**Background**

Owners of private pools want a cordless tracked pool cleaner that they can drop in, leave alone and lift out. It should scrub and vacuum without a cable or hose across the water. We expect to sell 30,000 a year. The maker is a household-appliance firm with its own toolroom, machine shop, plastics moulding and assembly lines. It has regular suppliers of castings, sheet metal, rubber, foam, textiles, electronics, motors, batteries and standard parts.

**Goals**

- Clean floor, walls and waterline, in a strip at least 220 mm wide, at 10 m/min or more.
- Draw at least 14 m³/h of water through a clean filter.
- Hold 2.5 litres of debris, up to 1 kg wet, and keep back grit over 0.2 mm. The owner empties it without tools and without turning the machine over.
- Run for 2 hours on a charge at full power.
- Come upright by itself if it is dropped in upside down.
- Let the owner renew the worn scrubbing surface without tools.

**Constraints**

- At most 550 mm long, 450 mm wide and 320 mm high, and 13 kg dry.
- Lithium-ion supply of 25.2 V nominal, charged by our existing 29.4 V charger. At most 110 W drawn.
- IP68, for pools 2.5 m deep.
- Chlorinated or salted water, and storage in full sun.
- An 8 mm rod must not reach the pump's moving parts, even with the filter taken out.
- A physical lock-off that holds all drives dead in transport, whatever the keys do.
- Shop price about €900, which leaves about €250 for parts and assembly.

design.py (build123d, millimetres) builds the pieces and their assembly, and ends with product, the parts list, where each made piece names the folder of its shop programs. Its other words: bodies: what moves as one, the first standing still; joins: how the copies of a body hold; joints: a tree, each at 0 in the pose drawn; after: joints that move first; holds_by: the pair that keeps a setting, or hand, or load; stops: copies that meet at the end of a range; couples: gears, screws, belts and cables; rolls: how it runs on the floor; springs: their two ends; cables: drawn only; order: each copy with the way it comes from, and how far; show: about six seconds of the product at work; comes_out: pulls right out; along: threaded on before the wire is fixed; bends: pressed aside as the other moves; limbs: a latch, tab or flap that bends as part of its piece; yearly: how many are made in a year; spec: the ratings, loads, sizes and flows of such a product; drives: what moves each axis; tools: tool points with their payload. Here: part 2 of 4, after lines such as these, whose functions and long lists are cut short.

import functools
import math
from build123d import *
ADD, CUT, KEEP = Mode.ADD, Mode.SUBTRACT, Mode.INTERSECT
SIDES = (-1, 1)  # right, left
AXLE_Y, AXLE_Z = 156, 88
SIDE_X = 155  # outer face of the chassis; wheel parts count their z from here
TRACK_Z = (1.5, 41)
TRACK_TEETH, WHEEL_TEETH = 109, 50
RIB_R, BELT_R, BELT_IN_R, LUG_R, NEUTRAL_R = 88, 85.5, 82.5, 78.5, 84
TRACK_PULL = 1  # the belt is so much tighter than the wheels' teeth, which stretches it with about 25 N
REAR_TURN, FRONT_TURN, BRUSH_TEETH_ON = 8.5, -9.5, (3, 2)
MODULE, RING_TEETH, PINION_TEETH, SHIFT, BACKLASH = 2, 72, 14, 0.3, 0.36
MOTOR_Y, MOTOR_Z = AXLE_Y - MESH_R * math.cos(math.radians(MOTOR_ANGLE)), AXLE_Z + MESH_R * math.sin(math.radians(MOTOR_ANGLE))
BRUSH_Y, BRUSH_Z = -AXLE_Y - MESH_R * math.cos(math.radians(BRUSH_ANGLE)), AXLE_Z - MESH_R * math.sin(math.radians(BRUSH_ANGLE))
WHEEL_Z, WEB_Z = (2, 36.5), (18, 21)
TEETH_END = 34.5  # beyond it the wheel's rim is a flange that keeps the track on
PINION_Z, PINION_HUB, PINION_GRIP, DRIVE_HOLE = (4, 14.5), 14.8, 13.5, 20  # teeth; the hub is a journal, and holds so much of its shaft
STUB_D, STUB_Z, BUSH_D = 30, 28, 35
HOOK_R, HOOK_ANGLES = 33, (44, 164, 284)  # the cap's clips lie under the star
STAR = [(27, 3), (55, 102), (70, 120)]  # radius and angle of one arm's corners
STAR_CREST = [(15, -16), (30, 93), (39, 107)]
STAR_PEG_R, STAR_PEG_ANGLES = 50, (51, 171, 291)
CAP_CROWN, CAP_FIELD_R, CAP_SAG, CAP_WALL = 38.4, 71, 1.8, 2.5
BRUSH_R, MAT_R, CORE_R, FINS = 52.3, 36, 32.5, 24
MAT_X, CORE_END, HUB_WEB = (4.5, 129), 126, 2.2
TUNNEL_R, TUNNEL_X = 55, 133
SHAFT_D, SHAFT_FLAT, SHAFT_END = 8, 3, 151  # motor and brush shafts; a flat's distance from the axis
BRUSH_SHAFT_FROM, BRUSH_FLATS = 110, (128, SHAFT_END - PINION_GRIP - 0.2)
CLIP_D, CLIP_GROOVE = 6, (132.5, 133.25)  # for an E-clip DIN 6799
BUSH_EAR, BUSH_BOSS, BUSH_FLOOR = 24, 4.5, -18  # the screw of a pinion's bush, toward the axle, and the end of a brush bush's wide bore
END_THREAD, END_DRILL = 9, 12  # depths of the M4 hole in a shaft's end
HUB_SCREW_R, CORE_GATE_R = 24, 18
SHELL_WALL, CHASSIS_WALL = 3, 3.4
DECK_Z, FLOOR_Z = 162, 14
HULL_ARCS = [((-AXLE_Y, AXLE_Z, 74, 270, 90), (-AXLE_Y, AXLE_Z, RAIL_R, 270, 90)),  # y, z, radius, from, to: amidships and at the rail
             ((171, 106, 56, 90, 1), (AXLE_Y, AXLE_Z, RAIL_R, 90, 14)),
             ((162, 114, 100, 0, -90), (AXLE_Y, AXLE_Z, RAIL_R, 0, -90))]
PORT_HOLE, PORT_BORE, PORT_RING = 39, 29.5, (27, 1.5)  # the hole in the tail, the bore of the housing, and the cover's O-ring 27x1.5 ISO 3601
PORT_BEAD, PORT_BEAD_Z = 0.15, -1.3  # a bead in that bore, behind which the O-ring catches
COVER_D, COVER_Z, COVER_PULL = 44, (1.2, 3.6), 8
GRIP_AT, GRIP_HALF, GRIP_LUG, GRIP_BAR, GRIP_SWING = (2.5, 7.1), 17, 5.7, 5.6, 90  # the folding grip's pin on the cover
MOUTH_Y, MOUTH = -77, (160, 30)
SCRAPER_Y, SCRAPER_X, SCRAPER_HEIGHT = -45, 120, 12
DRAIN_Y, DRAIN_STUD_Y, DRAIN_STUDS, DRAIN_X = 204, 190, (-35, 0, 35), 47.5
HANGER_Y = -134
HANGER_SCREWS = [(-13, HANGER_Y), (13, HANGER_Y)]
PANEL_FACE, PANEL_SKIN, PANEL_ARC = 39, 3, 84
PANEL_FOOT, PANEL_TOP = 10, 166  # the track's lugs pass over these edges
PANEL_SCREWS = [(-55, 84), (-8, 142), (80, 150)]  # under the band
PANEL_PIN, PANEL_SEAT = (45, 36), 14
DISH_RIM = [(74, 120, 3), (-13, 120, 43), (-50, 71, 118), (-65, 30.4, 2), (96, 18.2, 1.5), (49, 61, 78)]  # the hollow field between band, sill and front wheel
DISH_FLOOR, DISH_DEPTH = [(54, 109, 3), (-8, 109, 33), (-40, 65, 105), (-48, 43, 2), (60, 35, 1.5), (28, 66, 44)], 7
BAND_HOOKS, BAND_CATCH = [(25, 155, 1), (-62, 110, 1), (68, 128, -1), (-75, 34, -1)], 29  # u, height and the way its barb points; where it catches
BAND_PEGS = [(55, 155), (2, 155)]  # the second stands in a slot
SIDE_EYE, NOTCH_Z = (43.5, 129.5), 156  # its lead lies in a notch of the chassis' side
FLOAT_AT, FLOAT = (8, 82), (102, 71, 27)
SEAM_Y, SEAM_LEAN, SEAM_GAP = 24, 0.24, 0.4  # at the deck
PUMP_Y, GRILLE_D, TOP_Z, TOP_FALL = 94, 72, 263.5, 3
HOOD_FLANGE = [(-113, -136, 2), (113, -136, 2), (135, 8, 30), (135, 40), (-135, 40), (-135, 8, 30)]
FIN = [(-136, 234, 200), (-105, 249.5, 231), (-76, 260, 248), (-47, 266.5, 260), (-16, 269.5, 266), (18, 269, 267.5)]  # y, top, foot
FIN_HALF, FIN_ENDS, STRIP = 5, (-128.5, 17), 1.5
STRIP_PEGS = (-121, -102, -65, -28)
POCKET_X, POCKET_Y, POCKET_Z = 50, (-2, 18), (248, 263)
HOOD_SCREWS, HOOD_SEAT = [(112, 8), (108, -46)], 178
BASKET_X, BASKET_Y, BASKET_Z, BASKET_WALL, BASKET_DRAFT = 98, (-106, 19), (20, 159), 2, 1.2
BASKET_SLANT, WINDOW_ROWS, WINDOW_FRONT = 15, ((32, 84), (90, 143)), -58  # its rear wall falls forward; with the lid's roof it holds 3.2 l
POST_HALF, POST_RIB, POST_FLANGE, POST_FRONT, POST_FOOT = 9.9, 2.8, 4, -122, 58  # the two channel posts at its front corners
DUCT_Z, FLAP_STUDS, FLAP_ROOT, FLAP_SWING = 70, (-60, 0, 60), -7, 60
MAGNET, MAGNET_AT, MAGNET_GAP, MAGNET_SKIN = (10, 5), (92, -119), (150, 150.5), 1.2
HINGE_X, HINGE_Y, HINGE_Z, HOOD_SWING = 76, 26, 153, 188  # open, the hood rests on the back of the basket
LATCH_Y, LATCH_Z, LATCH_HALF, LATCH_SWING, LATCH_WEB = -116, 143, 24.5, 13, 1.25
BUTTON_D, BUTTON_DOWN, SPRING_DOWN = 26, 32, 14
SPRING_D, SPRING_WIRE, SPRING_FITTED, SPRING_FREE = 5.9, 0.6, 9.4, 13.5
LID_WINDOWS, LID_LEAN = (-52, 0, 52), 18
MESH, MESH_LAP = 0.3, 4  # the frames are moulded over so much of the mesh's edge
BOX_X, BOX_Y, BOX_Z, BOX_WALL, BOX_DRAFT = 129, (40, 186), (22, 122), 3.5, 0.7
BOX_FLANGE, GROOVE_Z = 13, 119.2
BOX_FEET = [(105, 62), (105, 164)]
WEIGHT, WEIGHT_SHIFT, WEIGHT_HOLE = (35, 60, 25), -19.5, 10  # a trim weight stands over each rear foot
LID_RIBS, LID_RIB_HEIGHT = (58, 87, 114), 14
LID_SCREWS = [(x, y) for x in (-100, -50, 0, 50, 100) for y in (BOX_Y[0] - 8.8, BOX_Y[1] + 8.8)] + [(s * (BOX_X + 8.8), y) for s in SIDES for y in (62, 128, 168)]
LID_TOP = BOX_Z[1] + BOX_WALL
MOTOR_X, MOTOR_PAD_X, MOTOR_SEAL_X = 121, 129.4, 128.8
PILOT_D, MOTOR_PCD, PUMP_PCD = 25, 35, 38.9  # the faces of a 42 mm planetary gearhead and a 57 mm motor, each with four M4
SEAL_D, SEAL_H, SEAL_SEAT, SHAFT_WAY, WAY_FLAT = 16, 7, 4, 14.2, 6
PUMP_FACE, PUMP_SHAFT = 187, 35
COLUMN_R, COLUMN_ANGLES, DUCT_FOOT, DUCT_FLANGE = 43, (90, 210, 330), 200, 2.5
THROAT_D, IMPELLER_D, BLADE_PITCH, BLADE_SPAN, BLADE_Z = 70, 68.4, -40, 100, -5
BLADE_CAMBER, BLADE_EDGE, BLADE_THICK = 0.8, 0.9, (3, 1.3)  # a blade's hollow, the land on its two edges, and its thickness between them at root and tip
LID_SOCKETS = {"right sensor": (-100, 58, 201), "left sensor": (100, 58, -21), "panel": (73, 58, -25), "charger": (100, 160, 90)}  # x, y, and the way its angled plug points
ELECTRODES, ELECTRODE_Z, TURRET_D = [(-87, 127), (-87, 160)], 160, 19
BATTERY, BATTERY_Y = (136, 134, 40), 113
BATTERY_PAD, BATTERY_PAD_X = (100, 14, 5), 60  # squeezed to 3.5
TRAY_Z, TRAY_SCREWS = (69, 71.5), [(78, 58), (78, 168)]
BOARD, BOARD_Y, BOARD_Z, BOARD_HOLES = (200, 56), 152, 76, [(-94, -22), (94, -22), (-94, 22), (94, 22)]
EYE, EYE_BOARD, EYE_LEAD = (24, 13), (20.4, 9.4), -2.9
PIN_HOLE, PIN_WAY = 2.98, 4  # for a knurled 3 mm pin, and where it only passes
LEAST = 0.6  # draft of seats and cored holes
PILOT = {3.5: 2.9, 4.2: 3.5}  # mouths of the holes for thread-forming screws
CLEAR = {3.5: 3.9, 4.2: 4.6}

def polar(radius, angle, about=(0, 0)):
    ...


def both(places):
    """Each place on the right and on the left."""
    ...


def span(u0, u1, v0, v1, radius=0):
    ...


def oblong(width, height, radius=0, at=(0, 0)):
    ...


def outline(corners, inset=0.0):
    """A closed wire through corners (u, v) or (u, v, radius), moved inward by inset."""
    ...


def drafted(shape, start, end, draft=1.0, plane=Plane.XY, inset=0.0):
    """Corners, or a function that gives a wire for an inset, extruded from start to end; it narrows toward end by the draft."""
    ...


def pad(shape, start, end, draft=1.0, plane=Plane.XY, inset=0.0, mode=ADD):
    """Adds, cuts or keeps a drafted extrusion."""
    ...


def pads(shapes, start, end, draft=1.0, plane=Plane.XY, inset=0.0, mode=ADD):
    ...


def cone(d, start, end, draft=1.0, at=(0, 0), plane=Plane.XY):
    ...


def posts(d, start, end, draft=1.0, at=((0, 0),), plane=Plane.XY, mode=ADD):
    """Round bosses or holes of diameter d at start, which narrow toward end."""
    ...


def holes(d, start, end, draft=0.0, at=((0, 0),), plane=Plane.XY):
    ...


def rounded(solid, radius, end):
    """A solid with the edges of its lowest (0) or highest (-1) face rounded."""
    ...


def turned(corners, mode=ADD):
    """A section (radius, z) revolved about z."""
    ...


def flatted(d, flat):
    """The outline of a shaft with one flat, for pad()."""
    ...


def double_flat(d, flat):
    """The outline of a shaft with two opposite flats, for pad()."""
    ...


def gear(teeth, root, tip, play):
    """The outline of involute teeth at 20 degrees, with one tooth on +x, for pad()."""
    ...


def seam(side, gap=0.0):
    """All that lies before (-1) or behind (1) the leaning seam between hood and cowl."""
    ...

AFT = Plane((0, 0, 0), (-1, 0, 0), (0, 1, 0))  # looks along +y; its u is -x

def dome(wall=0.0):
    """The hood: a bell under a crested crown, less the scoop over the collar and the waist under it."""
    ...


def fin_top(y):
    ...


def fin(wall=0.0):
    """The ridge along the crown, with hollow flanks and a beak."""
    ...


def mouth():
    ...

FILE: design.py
def make_port_housing():
    """A cup round the socket, hidden by the cover. It is pushed into the tail until its two wings spring out behind the wall; z = 0 is the tail's face."""
    bore, hole, seat, catch = PORT_BORE / 2, PORT_HOLE / 2, COVER_Z[0], -SHELL_WALL - 0.1
    wing = [(14.5, -10), (14.6, -16), (18.8, -16), (19, -6.5), (hole + 0.3, catch - 0.6), (hole + 0.3, catch), (17.8, catch), (17.7, -14.4), (16.3, -14.4), (16.4, -10)]
    bead = [(bore + 0.35, PORT_BEAD_Z + 1), (bore - PORT_BEAD, PORT_BEAD_Z), (bore - PORT_BEAD, PORT_BEAD_Z - 0.3), (bore, PORT_BEAD_Z - 0.55)]  # ahead of it the mouth clears the O-ring and lets the air out
    with BuildPart() as housing:
        turned([(bore + 3.2, 0), (hole - 0.15, 0), (hole - 0.25, -2.8), (bore + 3.3, -2.8)])  # centres it in the hole
        pads([span(-20, 20, side * 15.2, side * 22) for side in SIDES], 0, -3, 0, mode=CUT)
        turned([(6.1, -11), (bore + 1.7, -11, 1), (bore + 1.85, 0), (COVER_D / 2 - 0.3, 0), (COVER_D / 2 - 0.3, seat), (bore + 0.7, seat), *bead, (bore - 0.1, -9, 0.6), (6.1, -9)])
        for side in SIDES:
            for way in SIDES:
                pad([(side * y, z) for y, z in wing], 0, way * 3.5, LEAST, Plane.YZ)
    return housing.part


def make_port_cover():
    """A plug whose O-ring snaps behind the housing's bead; the water's pressure only seats it harder."""
    (seat, face), (pin_y, pin_z) = COVER_Z, GRIP_AT
    rim, spigot, root = COVER_D / 2, PORT_BORE / 2 - PORT_BEAD - 0.1, PORT_RING[0] / 2
    with BuildPart() as brow:
        posts(23, face, face + 1, 20)
        pad(span(-12, 12, -12, pin_y + GRIP_BAR + 0.5), face, face + 1, 0, mode=CUT)
    with BuildPart() as lug:
        pad(span(-GRIP_LUG, GRIP_LUG, -7, pin_y + 3.3, 1.5), face, pin_z + 3.2, 1)
        pad([(-8, face), (pin_y + 3.3, face), (pin_y + 3.3, pin_z + 3.3, 3.2), (-8, pin_z + 3.3)], -8, 8, 0, Plane.YZ, mode=KEEP)
    with BuildPart() as cover:
        turned([(0, seat), (12.1, seat), (12.2, -5), (spigot - 0.4, -5), (spigot, -4.5), (spigot, -3.6), (root, -3.6), (root, -1.5), (spigot, -1.5), (spigot, seat),
                (rim, seat), (rim, seat + 0.7), (rim - 2.2, face), (0, face)])
        add([brow.part, lug.part])
        pad(oblong(7.4, 3.2, 1.2, (0, -3.6)), pin_z + 3.3, face, 2, mode=CUT)
        posts(3, face, face + 0.3, 0, both([(9.5, -8.6)]))  # the folded grip rests on these
        holes(PIN_HOLE, -8, 8, 0, [GRIP_AT], Plane.YZ)
        holes(2.8, face, face - 1.4, 0, [(0, 13.4)])
    return cover.part


def make_cover_grip():
    """A D-shaped bail. Folded out, its bar comes to lie on the cover."""
    (pin_y, pin_z), half, gap = GRIP_AT, GRIP_HALF, GRIP_LUG + 0.25
    top, under = pin_y + pin_z - COVER_Z[1], COVER_Z[1] + 0.3
    bow = [(-half, top), (-half, -11.5, 12.5), (half, -11.5, 12.5), (half, top)]
    with BuildPart() as grip:
        for bow_end, bar_end in ((under, under), (pin_z + 1.5, pin_z + 3.2)):
            add(drafted(bow, pin_z, bow_end, 1) - drafted([*bow[1:3], (half, 20), (-half, 20)], pin_z, bow_end, -1, inset=3.2))
            pads([[(side * gap, top), (side * gap, -3.5, 0.8), (side * 12, -3.5, 0.8), (side * 12, -0.8), (side * half, -0.8), (side * half, top)] for side in SIDES], pin_z, bar_end, 1)
        add(drafted(span(-half, half, top - 2.4, top), pin_z, pin_z + GRIP_BAR, 1) - drafted(span(-gap - 0.06, gap + 0.06, 0, 10), pin_z, pin_z + 3.6, 0))  # the bar bridges the lug
        pad([(-20, under), (top, under, 3.1), (top, 20), (-20, 20)], -20, 20, 0, Plane.YZ, mode=KEEP)
        holes(3.3, -20, 20, 0, [GRIP_AT], Plane.YZ)
    return grip.part


def heel_band(inner, outer, first, last, half):
    """A curved plate on the hull's lower rear edge, between two angles."""
    y, z, radius = HULL_ARCS[2][0][:3]
    strip = Face(Wire.make_polygon([(x, *polar(radius + r, first, (y, z))) for x, r in ((-half, inner), (half, inner), (half, outer), (-half, outer))]))
    return Solid.revolve(strip, last - first, Axis((0, y, z), (1, 0, 0)))


def stud(top):
    """Section of a flap's pull-through stud, whose barb comes to lie at top."""
    return [(0, top - 5), (1.4, top - 5), (1.4, top), (2.1, top), (2.1, top + 0.5), (0.8, top + 2.6), (0, top + 2.6)]


def make_drain_flap():
    with BuildPart() as peg:
        turned(stud(22.1))
    with BuildPart() as flap:
        add(heel_band(0, 2, -77, -56, DRAIN_X))
        with Locations(*[(x, DRAIN_STUD_Y) for x in DRAIN_STUDS]):
            add(peg.part)
    return flap.part


def make_scraper():
    with BuildPart() as scraper:
        with BuildSketch():
            RectangleRounded(2 * SCRAPER_X, SCRAPER_HEIGHT, 1)
        extrude(amount=2)
    return scraper.part


# Hood and filter

def pocket(wall=0.0):
    """The finger pocket, which reaches forward under the crown; with wall, its floor and sides."""
    low, high = POCKET_Z[0], POCKET_Z[1] + 12 * bool(wall)
    section = [(side * (POCKET_X + (z - POCKET_Z[1]) / 20), z, 5) for side, z in ((-1, low), (1, low), (1, high), (-1, high))]
    room = drafted(section, -POCKET_Y[0] + 2 * wall, -70, -1, Plane.XZ, -wall)
    return room & drafted(span(-80, 80, POCKET_Y[0] - wall - 0.8, 80), 280, 235, 1) if wall else room


def pocket_mouth():
    return drafted(span(-POCKET_X, POCKET_X, POCKET_Y[1], 80, 8), POCKET_Z[0] + 6, 275, -2, inset=0.6)


@functools.cache
def make_hood():
    with BuildPart() as bosses:
        posts(7.2, HOOD_SEAT, 235, -LEAST, both(HOOD_SCREWS))
        add(dome(1), mode=KEEP)
    with BuildPart() as flange:
        pad(HOOD_FLANGE, DECK_Z, DECK_Z + 4, 5)
        pad([(-140, DECK_Z + 2.2), (50, DECK_Z + 3.8), (50, 170), (-140, 170)], -140, 140, 0, Plane.YZ, mode=CUT)
    with BuildPart() as hood:
        add([dome(0), flange.part, fin(0)])
        add(dome(SHELL_WALL) + fin(2.4) - pocket(SHELL_WALL), mode=CUT)
        add(bosses.part.solids())
        add([pocket(), pocket_mouth(), seam(1, -SEAM_GAP), *(cone(PILOT[3.5], HOOD_SEAT, HOOD_SEAT + 29, LEAST, at) for at in both(HOOD_SCREWS)),
             *(cone(2.6, fin_top(y) + 2, fin_top(y) - 4, 0, (0, y)) for y in STRIP_PEGS)], mode=CUT)
        pad(span(-2.8, 2.8, POCKET_Y[0] - 1, POCKET_Y[1] - 3, 1), 271, POCKET_Z[1] + 2.6, 3, mode=CUT)  # cores the ridge out under its strip
    return hood.part


def make_fin_strip():
    nose, tail = FIN_ENDS
    with BuildPart() as strip:
        with BuildSketch(Plane.YZ):
            with BuildLine():
                under = Spline([(y, top) for y, top, _ in FIN])
                over = Spline([(y, top + STRIP) for y, top, _ in FIN])
                Line(under @ 0, over @ 0)
                Line(under @ 1, over @ 1)
            make_face()
        extrude(amount=FIN_HALF + 1, both=True)
        pad([(-FIN_HALF, tail, 1), (-FIN_HALF, nose, 2.5), (FIN_HALF, nose, 2.5), (FIN_HALF, tail, 1)], 230, 275, 0, mode=KEEP)
        for y in STRIP_PEGS:
            posts(2.4, fin_top(y) + 0.7, fin_top(y) - 2.4, 1, [(0, y)])
    return strip.part


def lid_tub(wall=0.0):
    """The lid's raised roof; with wall, the room under it."""
    back, lean = BASKET_Y[1] - 2, math.tan(math.radians(LID_LEAN))
    plan = [(-94, 30), (-94, -45, 40), (-76, -88, 20), (-45, -104, 30), (45, -104, 30), (76, -88, 20), (94, -45, 40), (94, 30)]
    side = [(back + 9 * lean, 150), (back - 67 * lean, 226, 5), (-25, 226, 30), (-120, 174), (-120, 150)]
    return drafted(plan, BASKET_Z[1] - bool(wall), 230, 7, inset=wall) & drafted(side, -100, 100, 0, Plane.YZ, wall)


REAR_MESH, LID_MESH = oblong(154, 115, 2), oblong(150, 44, 2)
LID_BACK = Plane(Pos(0, BASKET_Y[1] - 2, BASKET_Z[1]) * Rot(90 + LID_LEAN, 0, 0))  # the lid's rear wall: v runs up it, and its z points in
LID_MESH_AT = LID_BACK.location * Pos(0, 39, 2 - MESH)


def lid_windows():
    return [oblong(46, 42, 3, (x, 196)) for x in LID_WINDOWS]


@functools.cache
def make_lid_frame():
    under, top = BASKET_Z[1], DECK_Z
    with BuildPart() as lid:
        pad(span(-104, 104, -127, 21, 6), under, top - 0.2, 1)
        add(lid_tub())
        fillet(lid.faces().filter_by_position(Axis.Z, top - 0.3, top - 0.1)[0].inner_wires()[0].edges(), 1)
        for side in SIDES:
            pads([span(side * 98, side * (x + 7), y - 8, y + 8, 5) for x, y in HOOD_SCREWS], under, top - 0.2, 1)
            pad(span(side * (HINGE_X - 6), side * (HINGE_X + 6), 18, 31.5, 1), under, top - 0.2, 1)
            pads([span(side * x - 1.1, side * x + 1.1, 11, 31) for x in (HINGE_X - 4.5, HINGE_X + 4.5)], top - 1, top + 8, 1)
            pad(span(side * (HINGE_X - 2.2), side * (HINGE_X + 2.2), HINGE_Y - 4.2, HINGE_Y + 4.2), under, HINGE_Z - 4, 0.8)  # knuckle
        pads([span(side * 88, side * 102, y - 0.8, y + 0.8) for side in SIDES for y in (-32, -19, -6)], under + 1, top + 4, 1)  # ribs round the rim
        pads([span(x - 0.8, x + 0.8, -116, -96) for x in (-44, -26, 26, 44)], under + 1, top + 4, 1)
        posts(12.4, under, HOOD_SEAT, 1.5, both(HOOD_SCREWS))
        add(lid_tub(2), mode=CUT)
        holes(8.4, under, HOOD_SEAT - 2, 1.5, both(HOOD_SCREWS))
        holes(CLEAR[3.5], under, HOOD_SEAT, 0, both(HOOD_SCREWS))
        pads(lid_windows(), 22, -8, 2, AFT, mode=CUT)
        add(lid_insert(), mode=CUT)
        pad(span(-16.5, 16.5, LATCH_Y - 7, LATCH_Y + 1.5, 1), under, top, 0, mode=CUT)  # the latch hooks through here
        holes(3.3, -90, 90, 0, [(HINGE_Y, HINGE_Z)], Plane.YZ)
    return lid.part


def basket_back(z):
    return BASKET_Y[1] - (BASKET_Z[1] - z) * math.tan(math.radians(BASKET_SLANT))


def basket_tub(wall=0.0):
    """The basket's outside; with wall, the room in it."""
    low, rim = BASKET_Z
    plans = []
    for z in (rim, low + wall):
        inset, back = wall + (rim - z) * math.tan(math.radians(BASKET_DRAFT)), basket_back(z) - wall / math.cos(math.radians(BASKET_SLANT))
        half, front = BASKET_X - inset, BASKET_Y[0] + inset
        plans.append(Plane.XY.offset(z) * outline([(-half, front, 5 - wall), (half, front, 5 - wall), (half, back, 7 - wall), (-half, back, 7 - wall)]))
    return rounded(Solid.make_loft(plans, ruled=True), 3.5 - wall, 0)


def side_window(low, high):
    """y and z of a side window, whose rear edge follows the slanting wall."""
    return [(WINDOW_FRONT, low, 2), (basket_back(low) - 11.5, low, 2), (basket_back(high) - 11.5, high, 2), (WINDOW_FRONT, high, 2)]


def side_mesh_outline():
    return [(y, z - BASKET_Z[1], radius) for y, z, radius in side_window(WINDOW_ROWS[0][0], WINDOW_ROWS[1][1])]


def basket_meshes():
    """Where the right, left and rear mesh lie, flush with the walls' insides."""
    rim, (cos, sin), (rear_cos, rear_sin) = BASKET_Z[1], polar(1, BASKET_DRAFT), polar(1, BASKET_SLANT)
    sides = [facing((side * (BASKET_X - BASKET_WALL), 0, rim), (cos, 0, -side * sin), (0, 1, 0)) * Pos(0, 0, min(side, 0) * MESH) for side in SIDES]
    middle = (WINDOW_ROWS[0][0] + WINDOW_ROWS[1][1]) / 2
    return [*sides, facing((0, basket_back(middle) - BASKET_WALL / rear_cos, middle), (0, -rear_cos, rear_sin)) * Pos(0, 0, -MESH)]


def corner_post(x):
    """A channel with a flange on its outer leg; it tapers to a lead-in at its foot."""
    top, inner, side, knee = BASKET_Z[1], POST_HALF - POST_RIB, math.copysign(1, x), POST_FOOT + 28
    with BuildPart() as post:
        pad(span(x - POST_HALF, x + POST_HALF, POST_FRONT, BASKET_Y[0] + 3.7), top, POST_FOOT, 0.52)
        pad(span(x, x + side * (POST_HALF + POST_FLANGE), POST_FRONT, POST_FRONT + POST_RIB), top, knee, 0.52)
        pad(span(x - inner, x + inner, -130, BASKET_Y[0] - 0.6, POST_RIB / 2), top, POST_FOOT, -0.52, mode=CUT)
        pad([(POST_FRONT, knee - 1), (BASKET_Y[0] + 0.8, POST_FOOT), (POST_FRONT, POST_FOOT)], x - 15, x + 15, 0, Plane.YZ, mode=CUT)
    return post.part


def inlet_duct(wall=0.0):
    """The duct that rises from the basket's floor; with wall, its outside."""
    return rounded(drafted(mouth(), BASKET_Z[0] - 1 + wall, DUCT_Z - BASKET_WALL + wall, 1.2, inset=-wall), 1 + wall / 4, -1)

@functools.cache
def make_basket():
    (low, rim), tub, root = BASKET_Z, basket_tub(), BASKET_WALL / 2
    with BuildPart() as collar:
        add(tub)
        pad(span(-104, 104, -111, 21, 8), rim, rim - 2.5, 1)
        fillet(collar.faces().filter_by_position(Axis.Z, rim - 2.6, rim - 2.4)[0].inner_wires()[0].edges(), root)
    with BuildPart() as basket:
        add([tub, *(corner_post(side * MAGNET_AT[0]) for side in SIDES)])
        pads([span(side * 93, side * 103, y - 1.4, y + 1.4) for side in SIDES for y in (-93, -84)], rim, POST_FOOT + 8, 0.52)  # guide ribs
        fillet([edge for edge in basket.edges() if 80 < edge.bounding_box().size.Z < 110 and tub.distance_to(edge @ 0.5) < 0.001], root)
        add(collar.part)
        pad(span(-13, 13, LATCH_Y + LATCH_WEB, -108, 1), rim, rim - 2.5, 1)  # the shut latch rests on this tongue of the rim
        for x, y in both([MAGNET_AT]):  # a block for the magnet on each post
            out = math.copysign(1, x)
            pad(span(x - out * (POST_HALF + 0.4), x + out * (POST_HALF + POST_FLANGE + 0.4), y - 7.2, BASKET_Y[0] + 4, 1.5), rim, MAGNET_GAP[1], 1)
            pads([oblong(20, 5, 1, (x + out * 2, y + 9.6)), oblong(1.8, 10, 0.5, (x - out * 7.5, y)), oblong(5.4, 10, 1, (x + out * 9.5, y))], rim, MAGNET_GAP[1] + 2, 1, mode=CUT)
        for side in SIDES:
            pad(span(side * 32, side * (MAGNET_AT[0] - POST_HALF + 1), -111, -109), rim - 1, rim - 11, 1)  # apron
            pad(span(side * (LATCH_HALF + 0.3), side * (LATCH_HALF + 4.5), LATCH_Y - 4.5, -104), rim, LATCH_Z - 4.5, 0.5)  # lugs for the latch
            pad(span(side * (HINGE_X - 2.5), side * (HINGE_X + 2.5), BASKET_Y[1] + 0.1, 22), rim + 1, rim - 3, 0, mode=CUT)  # room for the lid's knuckle to turn
            for x in (HINGE_X - 4.5, HINGE_X + 4.5):
                pad(span(side * x - 2, side * x + 2, 14, HINGE_Y + 4.2), HINGE_Z + 4.2, HINGE_Z - 4.2, 0.8)
                pads([[(HINGE_Y + u, HINGE_Z + way * v) for u, v in ((1.5, 4.3), (4.3, 1.5), (5, 5))] for way in SIDES], side * x - 3, side * x + 3, 0, Plane.YZ, mode=CUT)
        holes(MAGNET[0] + 0.1, MAGNET_GAP[1] + MAGNET_SKIN, rim + 1, -1, both([MAGNET_AT]))
        posts(4, -BASKET_Y[0] - 1, -BASKET_Y[0] + 2, 1, [(0, LATCH_Z - SPRING_DOWN)], Plane.XZ)  # the spring's peg
        add(basket_tub(BASKET_WALL), mode=CUT)
        add(inlet_duct(BASKET_WALL))
        add(inlet_duct(), mode=CUT)
        floor = basket.faces().filter_by_position(Axis.Z, low + BASKET_WALL - 0.1, low + BASKET_WALL + 0.1).sort_by(SortBy.AREA)[-1]
        fillet(floor.inner_wires()[0].edges(), root)
        pad(flap_opening(), DUCT_Z - 3, DUCT_Z + 1, 0, mode=CUT)
        holes(3, DUCT_Z - 3, DUCT_Z + 1, 0, [(x, MOUTH_Y - 10.5) for x in FLAP_STUDS])
        for side in SIDES:
            pads([side_window(*row) for row in WINDOW_ROWS], side * 100, side * 91, 2, Plane.YZ, mode=CUT)
            holes(PIN_WAY, side * 70, side * 110, 0, [(LATCH_Y, LATCH_Z)], Plane.YZ)  # the latch's pin goes in through the posts
        pads([span(x - 24, x + 24, *row, 3) for x in (-53, 0, 53) for row in WINDOW_ROWS], 20, -22, LEAST, AFT, mode=CUT)
        add(basket_inserts(), mode=CUT)
        holes(PIN_HOLE, -40, 40, 0, [(LATCH_Y, LATCH_Z)], Plane.YZ)
        holes(PIN_HOLE, -90, 90, 0, [(HINGE_Y, HINGE_Z)], Plane.YZ)
    return basket.part


def flap_opening():
    return oblong(152, 20, 3, (0, MOUTH_Y + 3.5))


def make_inlet_flap():
    with BuildPart() as peg:
        turned([(r, -z) for r, z in stud(BASKET_WALL + 0.1)][2:] + [(0, 0.5), (1.4, 0.5)])
    with BuildPart() as flap:
        pad(oblong(159, 30, 4), 0, 1.5, 0)
        with Locations(*[(x, -10.5) for x in FLAP_STUDS]):
            add(peg.part)
    return flap.part


def mesh_panel(corners):
    """Covers the windows within corners, and laps into their frame all round."""
    with BuildPart() as panel:
        pad(corners, 0, MESH, 0, inset=-MESH_LAP)
    return panel.part


def make_side_mesh():
    return mesh_panel(side_mesh_outline())


def make_rear_mesh():
    return mesh_panel(REAR_MESH)


def make_lid_mesh():
    return mesh_panel(LID_MESH)


def basket_inserts():
    return [place * mesh for place, mesh in zip(basket_meshes(), (make_side_mesh(), make_side_mesh(), make_rear_mesh()))]


def lid_insert():
    return LID_MESH_AT * make_lid_mesh()


@functools.cache
def make_latch():
    """About its pivot; -y is the side that the hand works: the thumb presses the button, and the barb swings out, off the lid."""
    catch, button = DECK_Z - LATCH_Z, [(0, -BUTTON_DOWN)]
    with BuildPart() as latch:
        posts(7.4, -LATCH_HALF, LATCH_HALF, 0, plane=Plane.YZ)
        pad(span(-15, 15, 0, catch + 5, 1), -LATCH_WEB, LATCH_WEB, 0, Plane.XZ)
        pad([(1, catch), (4, catch), (4, catch + 1), (1, catch + 5)], -14, 14, 0, Plane.YZ)  # barb with its lead-in
        pad(span(-11, 11, -24, 0), -LATCH_WEB, LATCH_WEB, 0, Plane.XZ)
        pads([span(x - 0.8, x + 0.8, -22, -2) for x in (-10.2, -3.4, 3.4, 10.2)], LATCH_WEB, 5, 2, Plane.XZ)
        posts(17, 0, 5.6, 2, plane=Plane.XZ)  # boss on the pivot
        pads([span(-5.5, 5.5, z - 0.6, z + 0.6) for z in (-3, 0, 3)], 6, 5, 0, Plane.XZ, mode=CUT)
        pads([span(-5, 5, min(z, z * 1.6), max(z, z * 1.6), 0.5) for z in (-4, 4)], -1.75, 3.2, 1, Plane.XZ, mode=CUT)
        posts(BUTTON_D, 0, 8, 3, button, Plane.XZ)
        chamfer(latch.faces().sort_by(Axis.Y)[0].outer_wire().edges(), 1.2)
        posts(BUTTON_D, 0, -1.15, 1, button, Plane.XZ)  # pressed home, its rim meets the basket's wall
        holes(BUTTON_D - 4.6, -2, 5.8, 2, button, Plane.XZ)
        posts(4, -1, -3.8, 1, [(0, -SPRING_DOWN)], Plane.XZ)  # the spring's peg
        holes(3.3, -30, 30, 0, plane=Plane.YZ)
    return latch.part


def make_latch_spring():
    with BuildPart() as spring:
        Cylinder(SPRING_D / 2, SPRING_FITTED, align=(Align.CENTER, Align.CENTER, Align.MIN))
        Cylinder(SPRING_D / 2 - SPRING_WIRE, 3 * SPRING_FITTED, mode=CUT)
    return spring.part


# Running gear: z is the axle, from the chassis' side outward

def track_places():
    """Where each rib stands on the belt's neutral line, and the way it points."""
    half_turn, run = math.pi * NEUTRAL_R, 2 * AXLE_Y
    pitch, places = 2 * (half_turn + run) / TRACK_TEETH, []
    first = math.radians(90 + REAR_TURN % (360 / WHEEL_TEETH) + 180 / WHEEL_TEETH) * NEUTRAL_R
    for k in range(TRACK_TEETH):
        lap, along = divmod((first + k * pitch) % (2 * (half_turn + run)), half_turn + run)
        angle = 90 + math.degrees(min(along, half_turn) / NEUTRAL_R)
        places.append(Rot(0, 0, 180 * lap) * Pos(-AXLE_Y + max(along - half_turn, 0), 0) * Rot(0, 0, angle))
    return places


def make_track():
    inner, outer = TRACK_Z
    with BuildSketch() as bevel_foot:
        SlotCenterToCenter(2 * AXLE_Y, 2 * RIB_R + 2 * (outer - inner - 6) / 2.6)
    with BuildSketch() as bevel_top:
        SlotCenterToCenter(2 * AXLE_Y, 2 * BELT_R + 0.4)
    with BuildPart() as track:
        with BuildSketch(Plane.XY.offset(inner)):
            SlotCenterToCenter(2 * AXLE_Y, 2 * BELT_R)
            SlotCenterToCenter(2 * AXLE_Y, 2 * (BELT_IN_R - TRACK_PULL), mode=CUT)
            with Locations(*track_places()):
                Polygon((BELT_R - 1, -3.7), (RIB_R, -3), (RIB_R, 3), (BELT_R - 1, 3.7), align=None)
        extrude(amount=outer - inner)
        loft([Pos(0, 0, inner) * bevel_foot.face(), Pos(0, 0, outer) * bevel_top.face()], ruled=True, mode=KEEP)  # bevels the ribs' outer ends
        with BuildSketch(Plane.XY.offset(WHEEL_Z[0] + 1)):
            with Locations(*track_places()):
                Polygon((LUG_R, -1.4), (BELT_IN_R + 0.5, -2.6), (BELT_IN_R + 0.5, 2.6), (LUG_R, 1.4), align=None)
        extrude(amount=TEETH_END - WHEEL_Z[0] - 1.5)
    return track.part


def sprocket(inset):
    step, low, high, edges = 360 / WHEEL_TEETH, LUG_R - 0.3 - inset, BELT_IN_R - inset, []
    foot, tip = math.degrees((2.6 - inset * 0.8) / low), math.degrees((1.5 - inset * 0.8) / high)
    for mid in (k * step for k in range(WHEEL_TEETH)):
        a, b, c, d, e = polar(low, mid - foot), polar(high, mid - tip), polar(high, mid + tip), polar(low, mid + foot), polar(low, mid + step - foot)
        edges += [Edge.make_line(a, b), Edge.make_three_point_arc(b, polar(high, mid), c), Edge.make_line(c, d), Edge.make_three_point_arc(d, polar(low, mid + step / 2), e)]
    return Wire(edges)


def hook_slots(deep, wide, radius):
    """Rectangles at the three clips of a wheel cap."""
    return [[polar(math.hypot(u, v), angle + math.degrees(math.atan2(v, u))) for u, v, _ in oblong(deep, wide, 0, (radius, 0))] for angle in HOOK_ANGLES]


@functools.cache
def make_wheel():
    pitch_r, middle = MODULE * RING_TEETH / 2, sum(WEB_Z) / 2
    with BuildPart() as web:
        posts(153, *WEB_Z, 0)
        add([cone(BUSH_D + 5.6, middle, end, 1) for end in (WHEEL_Z[0], STUB_Z - 0.5)])
        with PolarLocations(0, 6, 14):
            pad(span(19, 76, -1, 1), WEB_Z[1] - 0.5, STUB_Z - 1, 1)
        holes(27, WEB_Z[0] - 1, WEB_Z[1] + 1, 0, [polar(54, 44 + 60 * k) for k in range(6)])
        pads(hook_slots(5, 9, HOOK_R - 1.3), WEB_Z[0], WEB_Z[1], 0, mode=CUT)
        holes(BUSH_D, WHEEL_Z[0], STUB_Z, LEAST)
        pad(span(16, 22, -2.2, 2.2), WHEEL_Z[0], WHEEL_Z[0] + 4.3, 1, mode=CUT)  # for the key of the bush
    with BuildPart() as wheel:
        pad(sprocket, TEETH_END, WHEEL_Z[0], 0.55)
        posts(2 * BELT_IN_R + 0.1, TEETH_END, WHEEL_Z[1], 2)
        ring = gear(RING_TEETH, pitch_r - MODULE * (1 - SHIFT), pitch_r + MODULE * (1.25 + SHIFT), BACKLASH / 2)
        add([drafted(ring, WEB_Z[0], WHEEL_Z[0], -0.55), cone(150.4, WEB_Z[0], WHEEL_Z[1], -0.6)], mode=CUT)
        add(web.part)
    return wheel.part


def make_wheel_bush():
    with BuildPart() as bush:
        turned([(STUB_D / 2 + 0.65, 0.2), (21, 0.2), (21, WHEEL_Z[0]), (BUSH_D / 2 - 0.15, WHEEL_Z[0]), (BUSH_D / 2 - 0.41, STUB_Z - 1.3), (BUSH_D / 2 - 0.85, STUB_Z - 0.5),
                (STUB_D / 2 - 0.09, STUB_Z - 0.5), (STUB_D / 2 + 0.15, 0.7)])
        pad(span(16.5, 20, -2.1, 2.1), WHEEL_Z[0], WHEEL_Z[0] + 4, 1)  # key
    return bush.part


def make_retainer():
    with BuildPart() as plug:
        turned([(CLEAR[4.2] / 2, STUB_Z), (10.2, STUB_Z, 1), (10.3, STUB_Z - 7.5), (11.85, STUB_Z - 7.5), (12.25, STUB_Z - 7), (12.35, STUB_Z), (20.5, STUB_Z), (20.3, STUB_Z + 2.5), (CLEAR[4.2] / 2, STUB_Z + 2.5)])
        pads([oblong(30, 1.9), oblong(1.9, 30)], STUB_Z - 7.5, STUB_Z - 4.7, 0, mode=CUT)  # the stub's ribs keep it from turning and undoing its screw
    return plug.part


def cap_field(drop=0.0):
    """The cap's shallow crown, as an arc from the axis outward."""
    return [(CAP_FIELD_R * f, CAP_CROWN - drop - CAP_SAG * f * f) for f in (0, 0.5, 1)]


def clip_window():
    """The way of the mould's pin down to a clip's barb: a ledge with a bevelled edge, so that the cap can be prised off. Its three free sides lean 3 degrees."""
    ledge, top = WEB_Z[0] - 0.1, CAP_CROWN + 1
    back = [(HOOK_R + 0.5, ledge), (HOOK_R + 1.6, ledge), (HOOK_R + 1.9, ledge - 0.4), (HOOK_R + 6, ledge - 0.4), (HOOK_R + 6, 45), (HOOK_R + 0.5, 45)]
    pin = [Plane.XY.offset(z) * outline(span(HOOK_R + inner, HOOK_R + outer, -half, half)) for z, inner, outer, half in ((ledge - 0.4, 1.15, 3.4, 4), (top, 0.92, 4.6, 5.2))]
    return Solid.make_loft(pin, ruled=True) & drafted(back, -6, 6, 0, Plane.XZ)


def make_wheel_cap():
    seat, barb = WHEEL_Z[1], WEB_Z[0] - 0.1
    clip = [(HOOK_R - 2, CAP_CROWN), (HOOK_R + 1.9, CAP_CROWN), (HOOK_R + 1.9, barb - 1), (HOOK_R + 0.5, barb - 3.4), (HOOK_R - 2, barb - 3.4)]
    arm = [Plane.XY.offset(z) * outline(span(HOOK_R - back, HOOK_R + 3, -half, half)) for z, back, half in ((CAP_CROWN - 1.5, 1.5, 4.9), (barb - 3.4, 1.27, 3.7))]
    with BuildPart() as cap:
        with BuildSketch(Plane.XZ):
            with BuildLine():
                outer, inner = ThreePointArc(*cap_field()), ThreePointArc(*cap_field(CAP_WALL))
                FilletPolyline(outer @ 1, (75.5, 42.5), (80.7, 42.5), (81, seat), radius=1.4)
                Polyline((81, seat), (78.6, seat), (78.3, 40), (76.6, 40), (72.2, (inner @ 1).Y), inner @ 1)
                Line(inner @ 0, outer @ 0)
            make_face()
        revolve(axis=Axis.Z)
        with PolarLocations(0, 3, HOOK_ANGLES[0]):  # clips, each with a window over its barb
            add(Solid.make_loft(arm, ruled=True) & drafted(clip, -6, 6, 0, Plane.XZ))
            add(clip_window(), mode=CUT)
        holes(3, 30, 40, 0, [polar(STAR_PEG_R, angle) for angle in STAR_PEG_ANGLES])
    return cap.part


def arms(corners):
    return [polar(radius, angle + 60 + 120 * k) for k in range(3) for radius, angle in corners]


def under_cap():
    with BuildPart() as room:
        with BuildSketch(Plane.XZ):
            with BuildLine():
                crown = ThreePointArc(*cap_field())
                Polyline(crown @ 1, (90, (crown @ 1).Y), (90, 0), (0, 0), crown @ 0)
            make_face()
        revolve(axis=Axis.Z)
    return room.part


def make_star():
    with BuildPart() as star:
        pad([(*corner, 0.8) for corner in arms(STAR)], CAP_CROWN - 2, CAP_CROWN + 1.6, 16)
        pad([(*corner, 0.6) for corner in arms(STAR_CREST)], CAP_CROWN + 1.6, CAP_CROWN + 2.6, 25)
        add(under_cap(), mode=CUT)
        posts(2.85, CAP_CROWN, CAP_CROWN - 4.2, 1, [polar(STAR_PEG_R, angle) for angle in STAR_PEG_ANGLES])
    return star.part


def socket(section, floor, mouth, play=0.04):
    """A moulded seat for a shaft's flatted end; it opens from its floor."""
    return drafted(section(SHAFT_D + play, SHAFT_FLAT + play / 2), floor, mouth, -LEAST)


def make_pinion():
    """Its seat is drafted from both ends to a tight waist. The screw's head keeps it on, and is tightened against the shaft's end."""
    pitch_r, end = MODULE * PINION_TEETH / 2, SHAFT_END - SIDE_X
    with BuildPart() as pinion:
        pad(gear(PINION_TEETH, pitch_r - MODULE * (1.25 - SHIFT), pitch_r + MODULE * (1 + SHIFT), -BACKLASH / 2), *PINION_Z, 0.55)
        posts(PINION_HUB, PINION_Z[0], end - PINION_GRIP, LEAST)
        chamfer(pinion.faces().sort_by(Axis.Z)[0].edges(), 0.5)
        holes(18.5, PINION_Z[1], 7, 1)
        holes(9, 7, end, 1)
        add([socket(double_flat, end - PINION_GRIP / 2, mouth, -0.06) for mouth in (end, end - PINION_GRIP)], mode=CUT)
    return pinion.part


def bush(sleeve, depth):
    """A bearing for a pinion's hub, close under its teeth, with a flange and an ear for one screw. sleeve: its section inside the chassis."""
    neck, bore = PINION_Z[0] - 0.5, PINION_HUB + 0.35
    with BuildPart() as piece:
        turned([*sleeve, (13.5, 0), (13.5, 1.5), (10.2, 1.5), (10.1, neck), (0, neck)])
        pad(span(11, BUSH_EAR, -5.5, 5.5), 0, 1.5, 0)
        posts(12.4, 0, BUSH_BOSS + 2, 1, [(BUSH_EAR, 0)])
        holes(8.6, 0, BUSH_BOSS, 1, [(BUSH_EAR, 0)])
        holes(CLEAR[3.5], 0, BUSH_BOSS + 2, 0, [(BUSH_EAR, 0)])
        holes(bore, neck, depth, LEAST)
        holes(bore + 1, neck, neck - 0.6, 45)
        holes(SHAFT_D + 0.25, depth, -30)
    return piece.part


def make_brush_bush():
    """Its inner end also bears the shaft, and takes the clip's thrust."""
    inner = TUNNEL_X - 0.6 - SIDE_X
    return bush([(0, inner + 1), (7.6, inner + 1), (7.7, inner), (10.2, inner), (10.64, inner + 0.8), (10.87, 0)], BUSH_FLOOR)


def make_drive_bush():
    inner, seat = -8, DRIVE_HOLE / 2 - 0.13
    return bush([(0, inner), (seat - 0.6, inner), (seat - 0.08, inner + 0.8), (seat, 0)], inner)


# Brush: z runs along its axis from the robot's middle

def make_brush_mat():
    """The factory slides it onto the core; the owner wraps a new one round it, and pushes the two barbed tabs through the slot."""
    inner, outer = MAT_X
    tab = [(CORE_R + 1, 0.5), (CORE_R + 1, 2.9), (CORE_R - 2.5, 2.9), (CORE_R - 2.5, 4.3), (CORE_R - 3.2, 4.3), (CORE_R - 5.5, 2), (CORE_R - 5.5, 0.5)]
    with BuildPart() as mat:
        with BuildSketch(Plane.XY.offset(inner)):
            Circle(MAT_R)
            with PolarLocations(0, FINS, 180 / FINS):
                Polygon((MAT_R - 1, -0.9), (BRUSH_R, -0.6), (BRUSH_R, 0.6), (MAT_R - 1, 0.9), align=None)
            Circle(CORE_R, mode=CUT)
            with Locations((MAT_R, 0)):
                Rectangle(10, 1, mode=CUT)
        extrude(amount=outer - inner)
        pads([[(u, side * v) for u, v in tab] for side in SIDES], inner + 12, outer - 10, 0)
        turned([(0, inner), (BRUSH_R + 0.5, inner, 4), (BRUSH_R + 0.5, outer, 4), (0, outer)], KEEP)
    return mat.part


def hub_screws():
    return [polar(HUB_SCREW_R, 60 + 120 * k) for k in range(3)]


def core_slot():
    return drafted(span(CORE_R - 6, CORE_R + 6, -3.6, 3.6), MAT_X[0], MAT_X[1] - 8, 0.52)


def make_brush_core():
    inner, outer = MAT_X[0], CORE_END
    with BuildPart() as core:
        posts(2 * CORE_R + 1.8, inner, outer, 0.52)
        holes(2 * CORE_R - 2.8, inner, outer - 2.3, 0.52)
        add(core_slot(), mode=CUT)
        posts(7.4, outer - 1, outer - 13, 1, hub_screws())
        holes(PILOT[3.5], outer, outer - 11, LEAST, hub_screws())
        holes(14.4, outer, outer - 3)
    return core.part


def make_brush_hub():
    """Dished, so that the heads of its screws lie under its rim."""
    face, rim = CORE_END, MAT_X[1]
    with BuildPart() as hub:
        turned([(0, BRUSH_SHAFT_FROM - 2), (6.4, BRUSH_SHAFT_FROM - 2), (6.8, BRUSH_SHAFT_FROM - 1), (7.1, face), (CORE_R - 0.3, face), (CORE_R - 0.2, rim), (MAT_R + 0.5, rim), (MAT_R + 0.4, rim + HUB_WEB),
                (CORE_R - 2.3, rim + HUB_WEB), (CORE_R - 2.4, face + HUB_WEB), (7.1, face + HUB_WEB, 1), (7, rim + 3.2), (0, rim + 3.2)])
        add(socket(double_flat, BRUSH_SHAFT_FROM, BRUSH_FLATS[0] - 0.5), mode=CUT)
        holes(SHAFT_D + 0.45, BRUSH_FLATS[0] - 0.5, rim + 4, -1)
        holes(CLEAR[3.5], face, face + 3, 0, hub_screws())
        holes(15, face, face + 3, 0, [polar(CORE_GATE_R, 120 * k) for k in range(3)])  # windows for the core's gate, however the hub is put on
    return hub.part


def make_brush_plug():
    face = MAT_X[0]
    with BuildPart() as plug:
        turned([(5.6, face - 2.2), (MAT_R + 0.5, face - 2.2), (MAT_R + 0.5, face), (CORE_R - 1.65, face), (CORE_R - 1.73, face + 8.4), (CORE_R - 2.2, face + 9), (CORE_R - 3.6, face + 9), (CORE_R - 3.8, face, 1.1),
                (7.6, face, 1.1), (7.45, face + 11), (5.1, face + 11), (5.22, face - 1.7)])
        pad(span(CORE_R - 2.5, CORE_R - 0.3, -3.45, 3.45), face, face + 7, 0.6)  # key in the core's slot
    return plug.part


def make_brush_shaft():
    with BuildPart() as shaft:
        posts(SHAFT_D, BRUSH_SHAFT_FROM, SHAFT_END, 0)
        chamfer(shaft.edges().filter_by(GeomType.CIRCLE), 0.5)
        for start, end in ((BRUSH_SHAFT_FROM, BRUSH_FLATS[0]), (BRUSH_FLATS[1], SHAFT_END)):
            pads([span(side * SHAFT_FLAT, side * 6, -5, 5) for side in SIDES], start, end, 0, mode=CUT)
        turned(span(CLIP_D / 2, SHAFT_D, *CLIP_GROOVE), CUT)
        holes(4, SHAFT_END, SHAFT_END - END_THREAD)
        turned([(0, SHAFT_END), (1.65, SHAFT_END), (1.65, SHAFT_END - END_DRILL + 1), (0, SHAFT_END - END_DRILL)], CUT)
    return shaft.part


def make_brush_hanger():
    """Its back leans on the tunnel's wall, which takes a knock from below."""
    back = BRUSH_Y + TUNNEL_R
    plate = [(HANGER_Y + 6, FLOOR_Z - 3.25), (HANGER_Y + 6, FLOOR_Z), (back + 1.1, FLOOR_Z), (back + 0.15, 42, 3), (BRUSH_Y - 2, BRUSH_Z + 17, 10), (BRUSH_Y - 18, BRUSH_Z - 2, 10),
             (HANGER_Y - 28, 5, 6), (HANGER_Y - 2, 5, 6)]
    with BuildPart() as hanger:
        for side in SIDES:
            pad(plate, 0, side * 2, 1, Plane.YZ)
            pad(span(HANGER_Y - 18, HANGER_Y + 7, FLOOR_Z - 3.25, FLOOR_Z), 0, side * 19, 0.55, Plane.YZ)
            posts(10, 0, side * 15, 0.55, [(BRUSH_Y, BRUSH_Z)], Plane.YZ)
        add([cone(5.4, side * 15, side, 1, (BRUSH_Y, BRUSH_Z), Plane.YZ) for side in SIDES], mode=CUT)
        holes(CLEAR[3.5], 0, 20, 0, HANGER_SCREWS)
    return hanger.part


# Side panels: x runs forward, y up

def panel_outline(half, low, high, radius, start, end, draft, inset=0.0):
    """The room between the wheels."""
    return drafted(span(-half, half, low, high, 1.5 + inset), start, end, draft, inset=inset) - [cone(2 * (radius + inset), start, end, -draft, (u, AXLE_Z)) for u in (-AXLE_Y, AXLE_Y)]


def panel_tray(wall=0.0):
    return panel_outline(100, PANEL_FOOT + 0.6, PANEL_TOP - 0.6, PANEL_ARC + 0.6, PANEL_FACE - (wall or 1), 1.5 - wall, 0.6 if not wall else -0.6, wall + 0.4 * bool(wall))


def panel_shoulder():
    return [(-114, PANEL_TOP - 0.2), (-114, 150), (-84, 108), (-73, 116.3), (-16.2, 161.4), (-7, PANEL_TOP - 0.2)]


def band_outline():
    return [(113, PANEL_TOP, 2), (113, 122), (58.2, 122), (58.2, 137.2, 2), (28.8, 137.2, 2), (28.8, 122), (-14, 122, 45), (-52, 72, 120), (-68, 30), (-113, PANEL_FOOT + 0.5, 1), (-116, 15), (-84, 106), (-72, 116),
            (-12, PANEL_TOP - 1.6, 22), (4, PANEL_TOP)]


def dish(drop=0.0):
    """The hollow in a panel's face: steep at its rim, running out into a flat floor."""
    rings = [Plane.XY.offset(PANEL_FACE - drop - DISH_DEPTH * f * (2 - f)) * outline([[a + (b - a) * f for a, b in zip(*pair)] for pair in zip(DISH_RIM, DISH_FLOOR)]) for f in (0, 0.45, 1)]
    return Solid.make_loft(rings)


def side_panel():
    face = PANEL_FACE
    with BuildPart() as panel:
        add(panel_outline(115, PANEL_FOOT, PANEL_TOP, PANEL_ARC, face - PANEL_SKIN, face, 2))
        add(panel_tray())
        add(rounded(panel_tray(2.4) & drafted(span(-120, 120, 0, 180), -5, face - PANEL_SKIN, 0), 1.2, -1), mode=CUT)
        add(drafted(panel_shoulder(), face, face + 2, 10) - cone(2 * PANEL_ARC + 0.4, face, face + 2, -10, (-AXLE_Y, AXLE_Z)))  # flush with the band
        sill = Solid.make_loft([Plane.XY.offset(face) * outline([(-66, 29.5), (-107, 11), (108, 11), (104, 17)]), Plane.XY.offset(face + 2) * outline([(-97, 13.5), (-101, 12), (104, 12), (103, 13.5)])], ruled=True)
        add([sill, dish(PANEL_SKIN)])
        posts(12.6, face - 1, PANEL_SEAT, 1, PANEL_SCREWS)
        holes(8.6, face + 1, PANEL_SEAT + 2.5, 1, PANEL_SCREWS)
        holes(CLEAR[3.5], 0, face, 0, PANEL_SCREWS)
        posts(5.6, face - 1, PANEL_SEAT, 1, [PANEL_PIN])
        posts(2.7, PANEL_SEAT, PANEL_SEAT - 5, 2, [PANEL_PIN])
        add(dish(), mode=CUT)
        holes(3.1, face - 4, face + 1, 0, BAND_PEGS[:1])
        pad(oblong(4.6, 3.1, 1.5, BAND_PEGS[1]), face - 4, face + 1, 0, mode=CUT)
        pads([span(u - 5, u + 5, v + way * 0.9, v + way * 2.9) for u, v, way in BAND_HOOKS], face - PANEL_SKIN, BAND_CATCH, LEAST)  # ledges for the band's hooks
        pads([span(u - 3.9, u + 3.9, v - way * 1.7, v + way * 0.9) for u, v, way in BAND_HOOKS], face - PANEL_SKIN, face + 1, 0, mode=CUT)
        pad(oblong(EYE[0] + 0.4, EYE[1] + 0.4, 1.5, SIDE_EYE), face - 4, face + 1, 0, mode=CUT)
    return panel.part


def side_band():
    """Snaps onto the panel, and is prised off to reach the panel's screws."""
    catch, tip = BAND_CATCH - 0.05, BAND_CATCH - 3.5
    hook = [(-1, PANEL_FACE), (0.8, PANEL_FACE), (0.7, catch), (1.45, catch - 0.25), (1.45, catch - 0.9), (0.4, tip), (-1, tip)]
    with BuildPart() as band:
        pad(band_outline(), PANEL_FACE, PANEL_FACE + 2, 8)
        holes(2 * PANEL_ARC + 0.4, PANEL_FACE, PANEL_FACE + 2, -8, [(u, AXLE_Z) for u in (-AXLE_Y, AXLE_Y)])
        posts(2.85, PANEL_FACE, PANEL_FACE - 2.8, 0, BAND_PEGS)
        for u, v, way in BAND_HOOKS:
            add(drafted(span(u - 3.5, u + 3.5, v - way * 0.8, v + way * 2), PANEL_FACE, tip, LEAST) & drafted([(v + way * out, z) for out, z in hook], u - 4, u + 4, 0, Plane.YZ))
    return band.part


def make_float():
    """Closed-cell foam that keeps the robot light under water."""
    with BuildPart() as foam:
        pad(oblong(*FLOAT[:2], 8), 0, -FLOAT[2], 2)
        fillet(foam.faces().sort_by(Axis.Z)[0].edges(), 3)
    return foam.part


def mirrored(part):
    with BuildPart() as other:
        add(mirror(part, Plane.YZ, mode=Mode.PRIVATE))
    return other.part


@functools.cache
def make_right_panel():
    return side_panel()


def make_left_panel():
    return mirrored(make_right_panel())


def make_right_band():
    return side_band()


def make_left_band():
    return mirrored(side_band())


# Motor box and pump

def box_plan():
    return span(-BOX_X, BOX_X, *BOX_Y, 14)


def bolt_circle(pcd, about=(0, 0)):
    return [polar(pcd / 2, 45 + 90 * k, about) for k in range(4)]


def motor_screws():
    return bolt_circle(MOTOR_PCD, (MOTOR_Y, MOTOR_Z))


def pump_screws():
    return bolt_circle(PUMP_PCD, (0, PUMP_Y))


def columns():
    return [polar(COLUMN_R, angle, (0, PUMP_Y)) for angle in COLUMN_ANGLES]


def column(at, foot, top, grow=0.0):
    """The bore of a hollow column that carries a screw boss; with grow, its outside."""
    return cone(7.6 + 2 * grow, top - 15 + 1.2 * grow, foot + grow, -1, at)

@functools.cache
def make_motor_box():
    low, rim = BOX_Z
    floor = low + BOX_WALL
    with BuildPart() as box:
        pad(box_plan(), rim, low, BOX_DRAFT)
        pad(box_plan(), GROOVE_Z, GROOVE_Z - 2.6, 2, inset=-BOX_FLANGE)
        pad(box_plan(), GROOVE_Z - 2.6, GROOVE_Z - 3, 88, inset=-BOX_FLANGE + 0.1)
        pad(box_plan(), GROOVE_Z, rim, 1, inset=-4.7)
        posts(8, GROOVE_Z, rim, 1, LID_SCREWS)
        posts(8, GROOVE_Z, rim - 15, 1, LID_SCREWS)
        add(drafted(box_plan(), GROOVE_Z, rim, 0, inset=-3) - drafted(box_plan(), GROOVE_Z, rim, 0, inset=1.2), mode=CUT)  # the gasket's groove
        for side in SIDES:
            pad(oblong(36, 36, 6, (MOTOR_Y, MOTOR_Z)), side * (BOX_X - 3), side * MOTOR_PAD_X, 2, Plane.YZ)
            posts(22, side * (BOX_X - 3), side * (MOTOR_SEAL_X + SEAL_H + 0.5), 1, [(MOTOR_Y, MOTOR_Z)], Plane.YZ)
        pads([span(x - 1.2, x + 1.2, BOX_Y[0] + 1.5, 170) for x in range(-90, 91, 20)], low, low - 3.8, 1)  # ribs against the water's pressure
        add([cone(19, low, low - 3, 1, at) - cone(14.65, low, low - 3, -8, at) for at in both(BOX_FEET[:1])])  # sockets that pilot the box on the chassis' front posts
        add(rounded(drafted(box_plan(), rim, floor, BOX_DRAFT, inset=BOX_WALL), BOX_WALL / 2, 0), mode=CUT)
        pad(flatted(SHAFT_WAY, WAY_FLAT), -140, 140, 0, Plane((0, MOTOR_Y, MOTOR_Z), (0, 0, 1), (1, 0, 0)), mode=CUT)
        holes(4.3, -140, 140, 0, motor_screws(), Plane.YZ)
        for side in SIDES:
            holes(SEAL_D, side * MOTOR_SEAL_X, side * 140, 0, [(MOTOR_Y, MOTOR_Z)], Plane.YZ)
            holes(SEAL_D, side * (MOTOR_SEAL_X + SEAL_H), side * (MOTOR_SEAL_X + SEAL_H + 1), -30, [(MOTOR_Y, MOTOR_Z)], Plane.YZ)
            pad(span(side * (BATTERY[0] / 2 + 0.3), side * (BATTERY[0] / 2 + 2.3), 76, 150), floor, floor + 14, 1)
            pads([span(x - 1.2, x + 1.2, BATTERY_Y + side * (BATTERY[1] / 2 + 0.1), BATTERY_Y + side * (BATTERY[1] / 2 + 3.4)) for x in (-45, 0, 45)], floor, floor + 22, 0.55)
        holes(PILOT[3.5], rim, rim - 13, LEAST, LID_SCREWS)
        posts(9.4, floor, low + 18, 1, both(BOX_FEET))
        holes(PILOT[4.2], low, low + 15, LEAST, both(BOX_FEET))
        add([column(at, low, TRAY_Z[0], 2.2) for at in both(TRAY_SCREWS)])
        posts(8, TRAY_Z[0] - 13, TRAY_Z[0], 1, both(TRAY_SCREWS))
        add([column(at, low, TRAY_Z[0]) for at in both(TRAY_SCREWS)], mode=CUT)
        holes(PILOT[3.5], TRAY_Z[0], TRAY_Z[0] - 12, LEAST, both(TRAY_SCREWS))
    return box.part


def make_motor_seat():
    """Takes a gearmotor's pilot, and stands it square on the box's drafted wall; its spigot goes in only with the flat up. z = 0 is the motor's face."""
    wall = BOX_X - BOX_WALL - (BOX_Z[1] - MOTOR_Z) * math.tan(math.radians(BOX_DRAFT)) - MOTOR_X
    with BuildPart() as seat:
        posts(44, 0, wall + 1, 1)
        holes(50, 0, 3, plane=Plane(Pos(0, 0, wall) * Rot(BOX_DRAFT, 0, 0)))
        pad(span(-15, 15, 20.5, 25), 0, wall + 1, -1, mode=CUT)
        pad(flatted(SHAFT_WAY - 0.1, WAY_FLAT - 0.05), wall - 1, wall + 2, 1, Plane.XY.rotated((0, 0, 90)))
        holes(PILOT_D + 0.15, 0, 2.3)
        holes(SHAFT_D + 1, 0, wall + 2, LEAST)
        holes(4.4, wall + 1, 0, LEAST, bolt_circle(MOTOR_PCD))
    return seat.part


def make_trim_weight():
    """z = 0 is its foot; the hole goes over a boss of the box."""
    with BuildPart() as weight:
        pad(oblong(*WEIGHT[:2], 0, (0, WEIGHT_SHIFT)), 0, WEIGHT[2], 0)
        holes(WEIGHT_HOLE, 0, WEIGHT[2])
    return weight.part


def make_box_gasket():
    with BuildPart() as gasket:
        pad(box_plan(), GROOVE_Z, GROOVE_Z + 3.5, 0, inset=-2.2)
        pad(box_plan(), GROOVE_Z, GROOVE_Z + 3.5, 0, inset=0.4, mode=CUT)
    return gasket.part


def pump_tower(wall=0.0):
    return cone(60 + 2 * wall, PUMP_FACE + wall, BOX_Z[1], -1, (0, PUMP_Y))


def turrets(wall=0.0):
    """The hollows under the two electrodes, which stand high and drain all round; with wall, their outsides."""
    return [cone(TURRET_D + 2 * wall, ELECTRODE_Z - BOX_WALL + wall, BOX_Z[1], -1, at) for at in ELECTRODES]


@functools.cache
def make_box_lid():
    under, pump = BOX_Z[1], [(0, PUMP_Y)]
    front, rear, crest = BOX_Y[0] - 4, BOX_Y[1] + 4, LID_TOP + LID_RIB_HEIGHT
    with BuildPart() as ribs:  # against the water's pressure; open at both ends, so that no puddle stays
        pads([span(side * x - 1.3, side * x + 1.3, front, rear, 1) for x in LID_RIBS for side in SIDES], LID_TOP - 1, crest + 1, 1)
        pad([(front - 14, under), (rear + 14, under), (rear - 40, crest), (front + 40, crest)], -BOX_X, BOX_X, 0, Plane.YZ, mode=KEEP)
    with BuildPart() as lid:
        pad(box_plan(), under, LID_TOP, 2, inset=-BOX_FLANGE)
        add([*ribs.part.solids(), pump_tower(BOX_WALL), *turrets(BOX_WALL)])
        posts(29.6, PUMP_FACE, PUMP_FACE + 5.5, 1, pump)
        posts(22, PUMP_FACE, PUMP_FACE + SEAL_SEAT + SEAL_H + 0.5, 1, pump)
        add([column(at, under, DUCT_FOOT, 2.2) for at in columns()])
        posts(8, DUCT_FOOT - 13, DUCT_FOOT, 1, columns())
        add([pump_tower(), *turrets(), *(column(at, under, DUCT_FOOT) for at in columns())], mode=CUT)
        holes(PILOT[3.5], DUCT_FOOT, DUCT_FOOT - 12.5, LEAST, columns())
        holes(PILOT_D + 0.15, PUMP_FACE, PUMP_FACE + 2.3, 0, pump)
        holes(SHAFT_WAY, PUMP_FACE, 210, 0, pump)
        holes(SEAL_D, PUMP_FACE + SEAL_SEAT, 210, 0, pump)
        holes(SEAL_D, PUMP_FACE + SEAL_SEAT + SEAL_H, PUMP_FACE + SEAL_SEAT + SEAL_H + 1, -30, pump)
        holes(4.3, PUMP_FACE, PUMP_FACE + BOX_WALL, 0, pump_screws())
        holes(CLEAR[3.5], under, LID_TOP, 0, LID_SCREWS)
        holes(12.3, under, LID_TOP, 0, [(x, y) for x, y, _ in LID_SOCKETS.values()])
        holes(4.2, ELECTRODE_Z - BOX_WALL, ELECTRODE_Z, 0, ELECTRODES)
    return lid.part


def make_battery_tray():
    low, top = TRAY_Z
    bosses = [(x, BOARD_Y + y) for x, y in BOARD_HOLES]
    with BuildPart() as tray:
        pad([(-86, 50, 6), (86, 50, 6), (86, 116, 4), (100, 124, 4), (100, 180, 6), (-100, 180, 6), (-100, 124, 4), (-86, 116, 4)], top, low, 2)
        pads([oblong(28, 40, 6, (x, 88)) for x in (-36, 0, 36)], low, top, 0, mode=CUT)
        pads([span(side * 69, side * 71, 51, 179) for side in SIDES], low, low - 10, 1)  # beams beside the battery
        pads([span(-70, 70, y - 1, y + 1) for y in (53, 60, 166, 177)], low, low - 2, 1)
        posts(7.6, top, BOARD_Z, 1, bosses)
        posts(7.6, low, low - 3, 1, bosses)
        holes(PILOT[3.5], low - 3, BOARD_Z, LEAST, bosses)
        posts(4, top, BOARD_Z, 2, [(x, BOARD_Y + y) for x in (-32, 32) for y in (-26, 26)])  # props under the sockets
        holes(CLEAR[3.5], low, top, 0, both(TRAY_SCREWS))
    return tray.part


def make_battery_pad():
    with BuildPart() as cushion:
        with BuildSketch():
            RectangleRounded(*BATTERY_PAD[:2], 4)
        extrude(amount=BATTERY_PAD[2])
    return cushion.part


def blade(angle, rise, drop, inner, outer, extra=0.0, belly=(0, 0)):
    """A cambered helical blade about z = 0, from drop under its middle surface to rise over it. Between its edges its back swells by belly, at root and tip."""
    def section(turn):
        bow = 1 - (2 * turn / BLADE_SPAN) ** 2
        corners = [(inner, -drop - belly[0] * bow), (outer, -drop - belly[1] * bow), (outer, rise), (inner, rise)]
        return Wire.make_polygon([(*polar(r, angle + turn), BLADE_PITCH * turn / 360 - BLADE_CAMBER * bow + z) for r, z in corners])
    return Solid.make_loft([section((BLADE_SPAN / 2 + extra) * k / 3) for k in range(-3, 4)])


def under_blade(angle, rise, inner, outer):
    """The wedge under a blade's middle surface; its ends spread downward by 3.5 degrees."""
    wedge, half = blade(angle, rise, 25, inner, outer, 9.5), BLADE_SPAN / 2 + 0.8
    for way in SIDES:
        wedge = wedge.split(Plane(Rot(0, 0, angle + way * half) * Pos(0, 0, way * half * BLADE_PITCH / 360) * Rot(-way * 86.5, 0, 0)), Keep.BOTTOM)
    return Pos(0, 0, BLADE_Z) * wedge
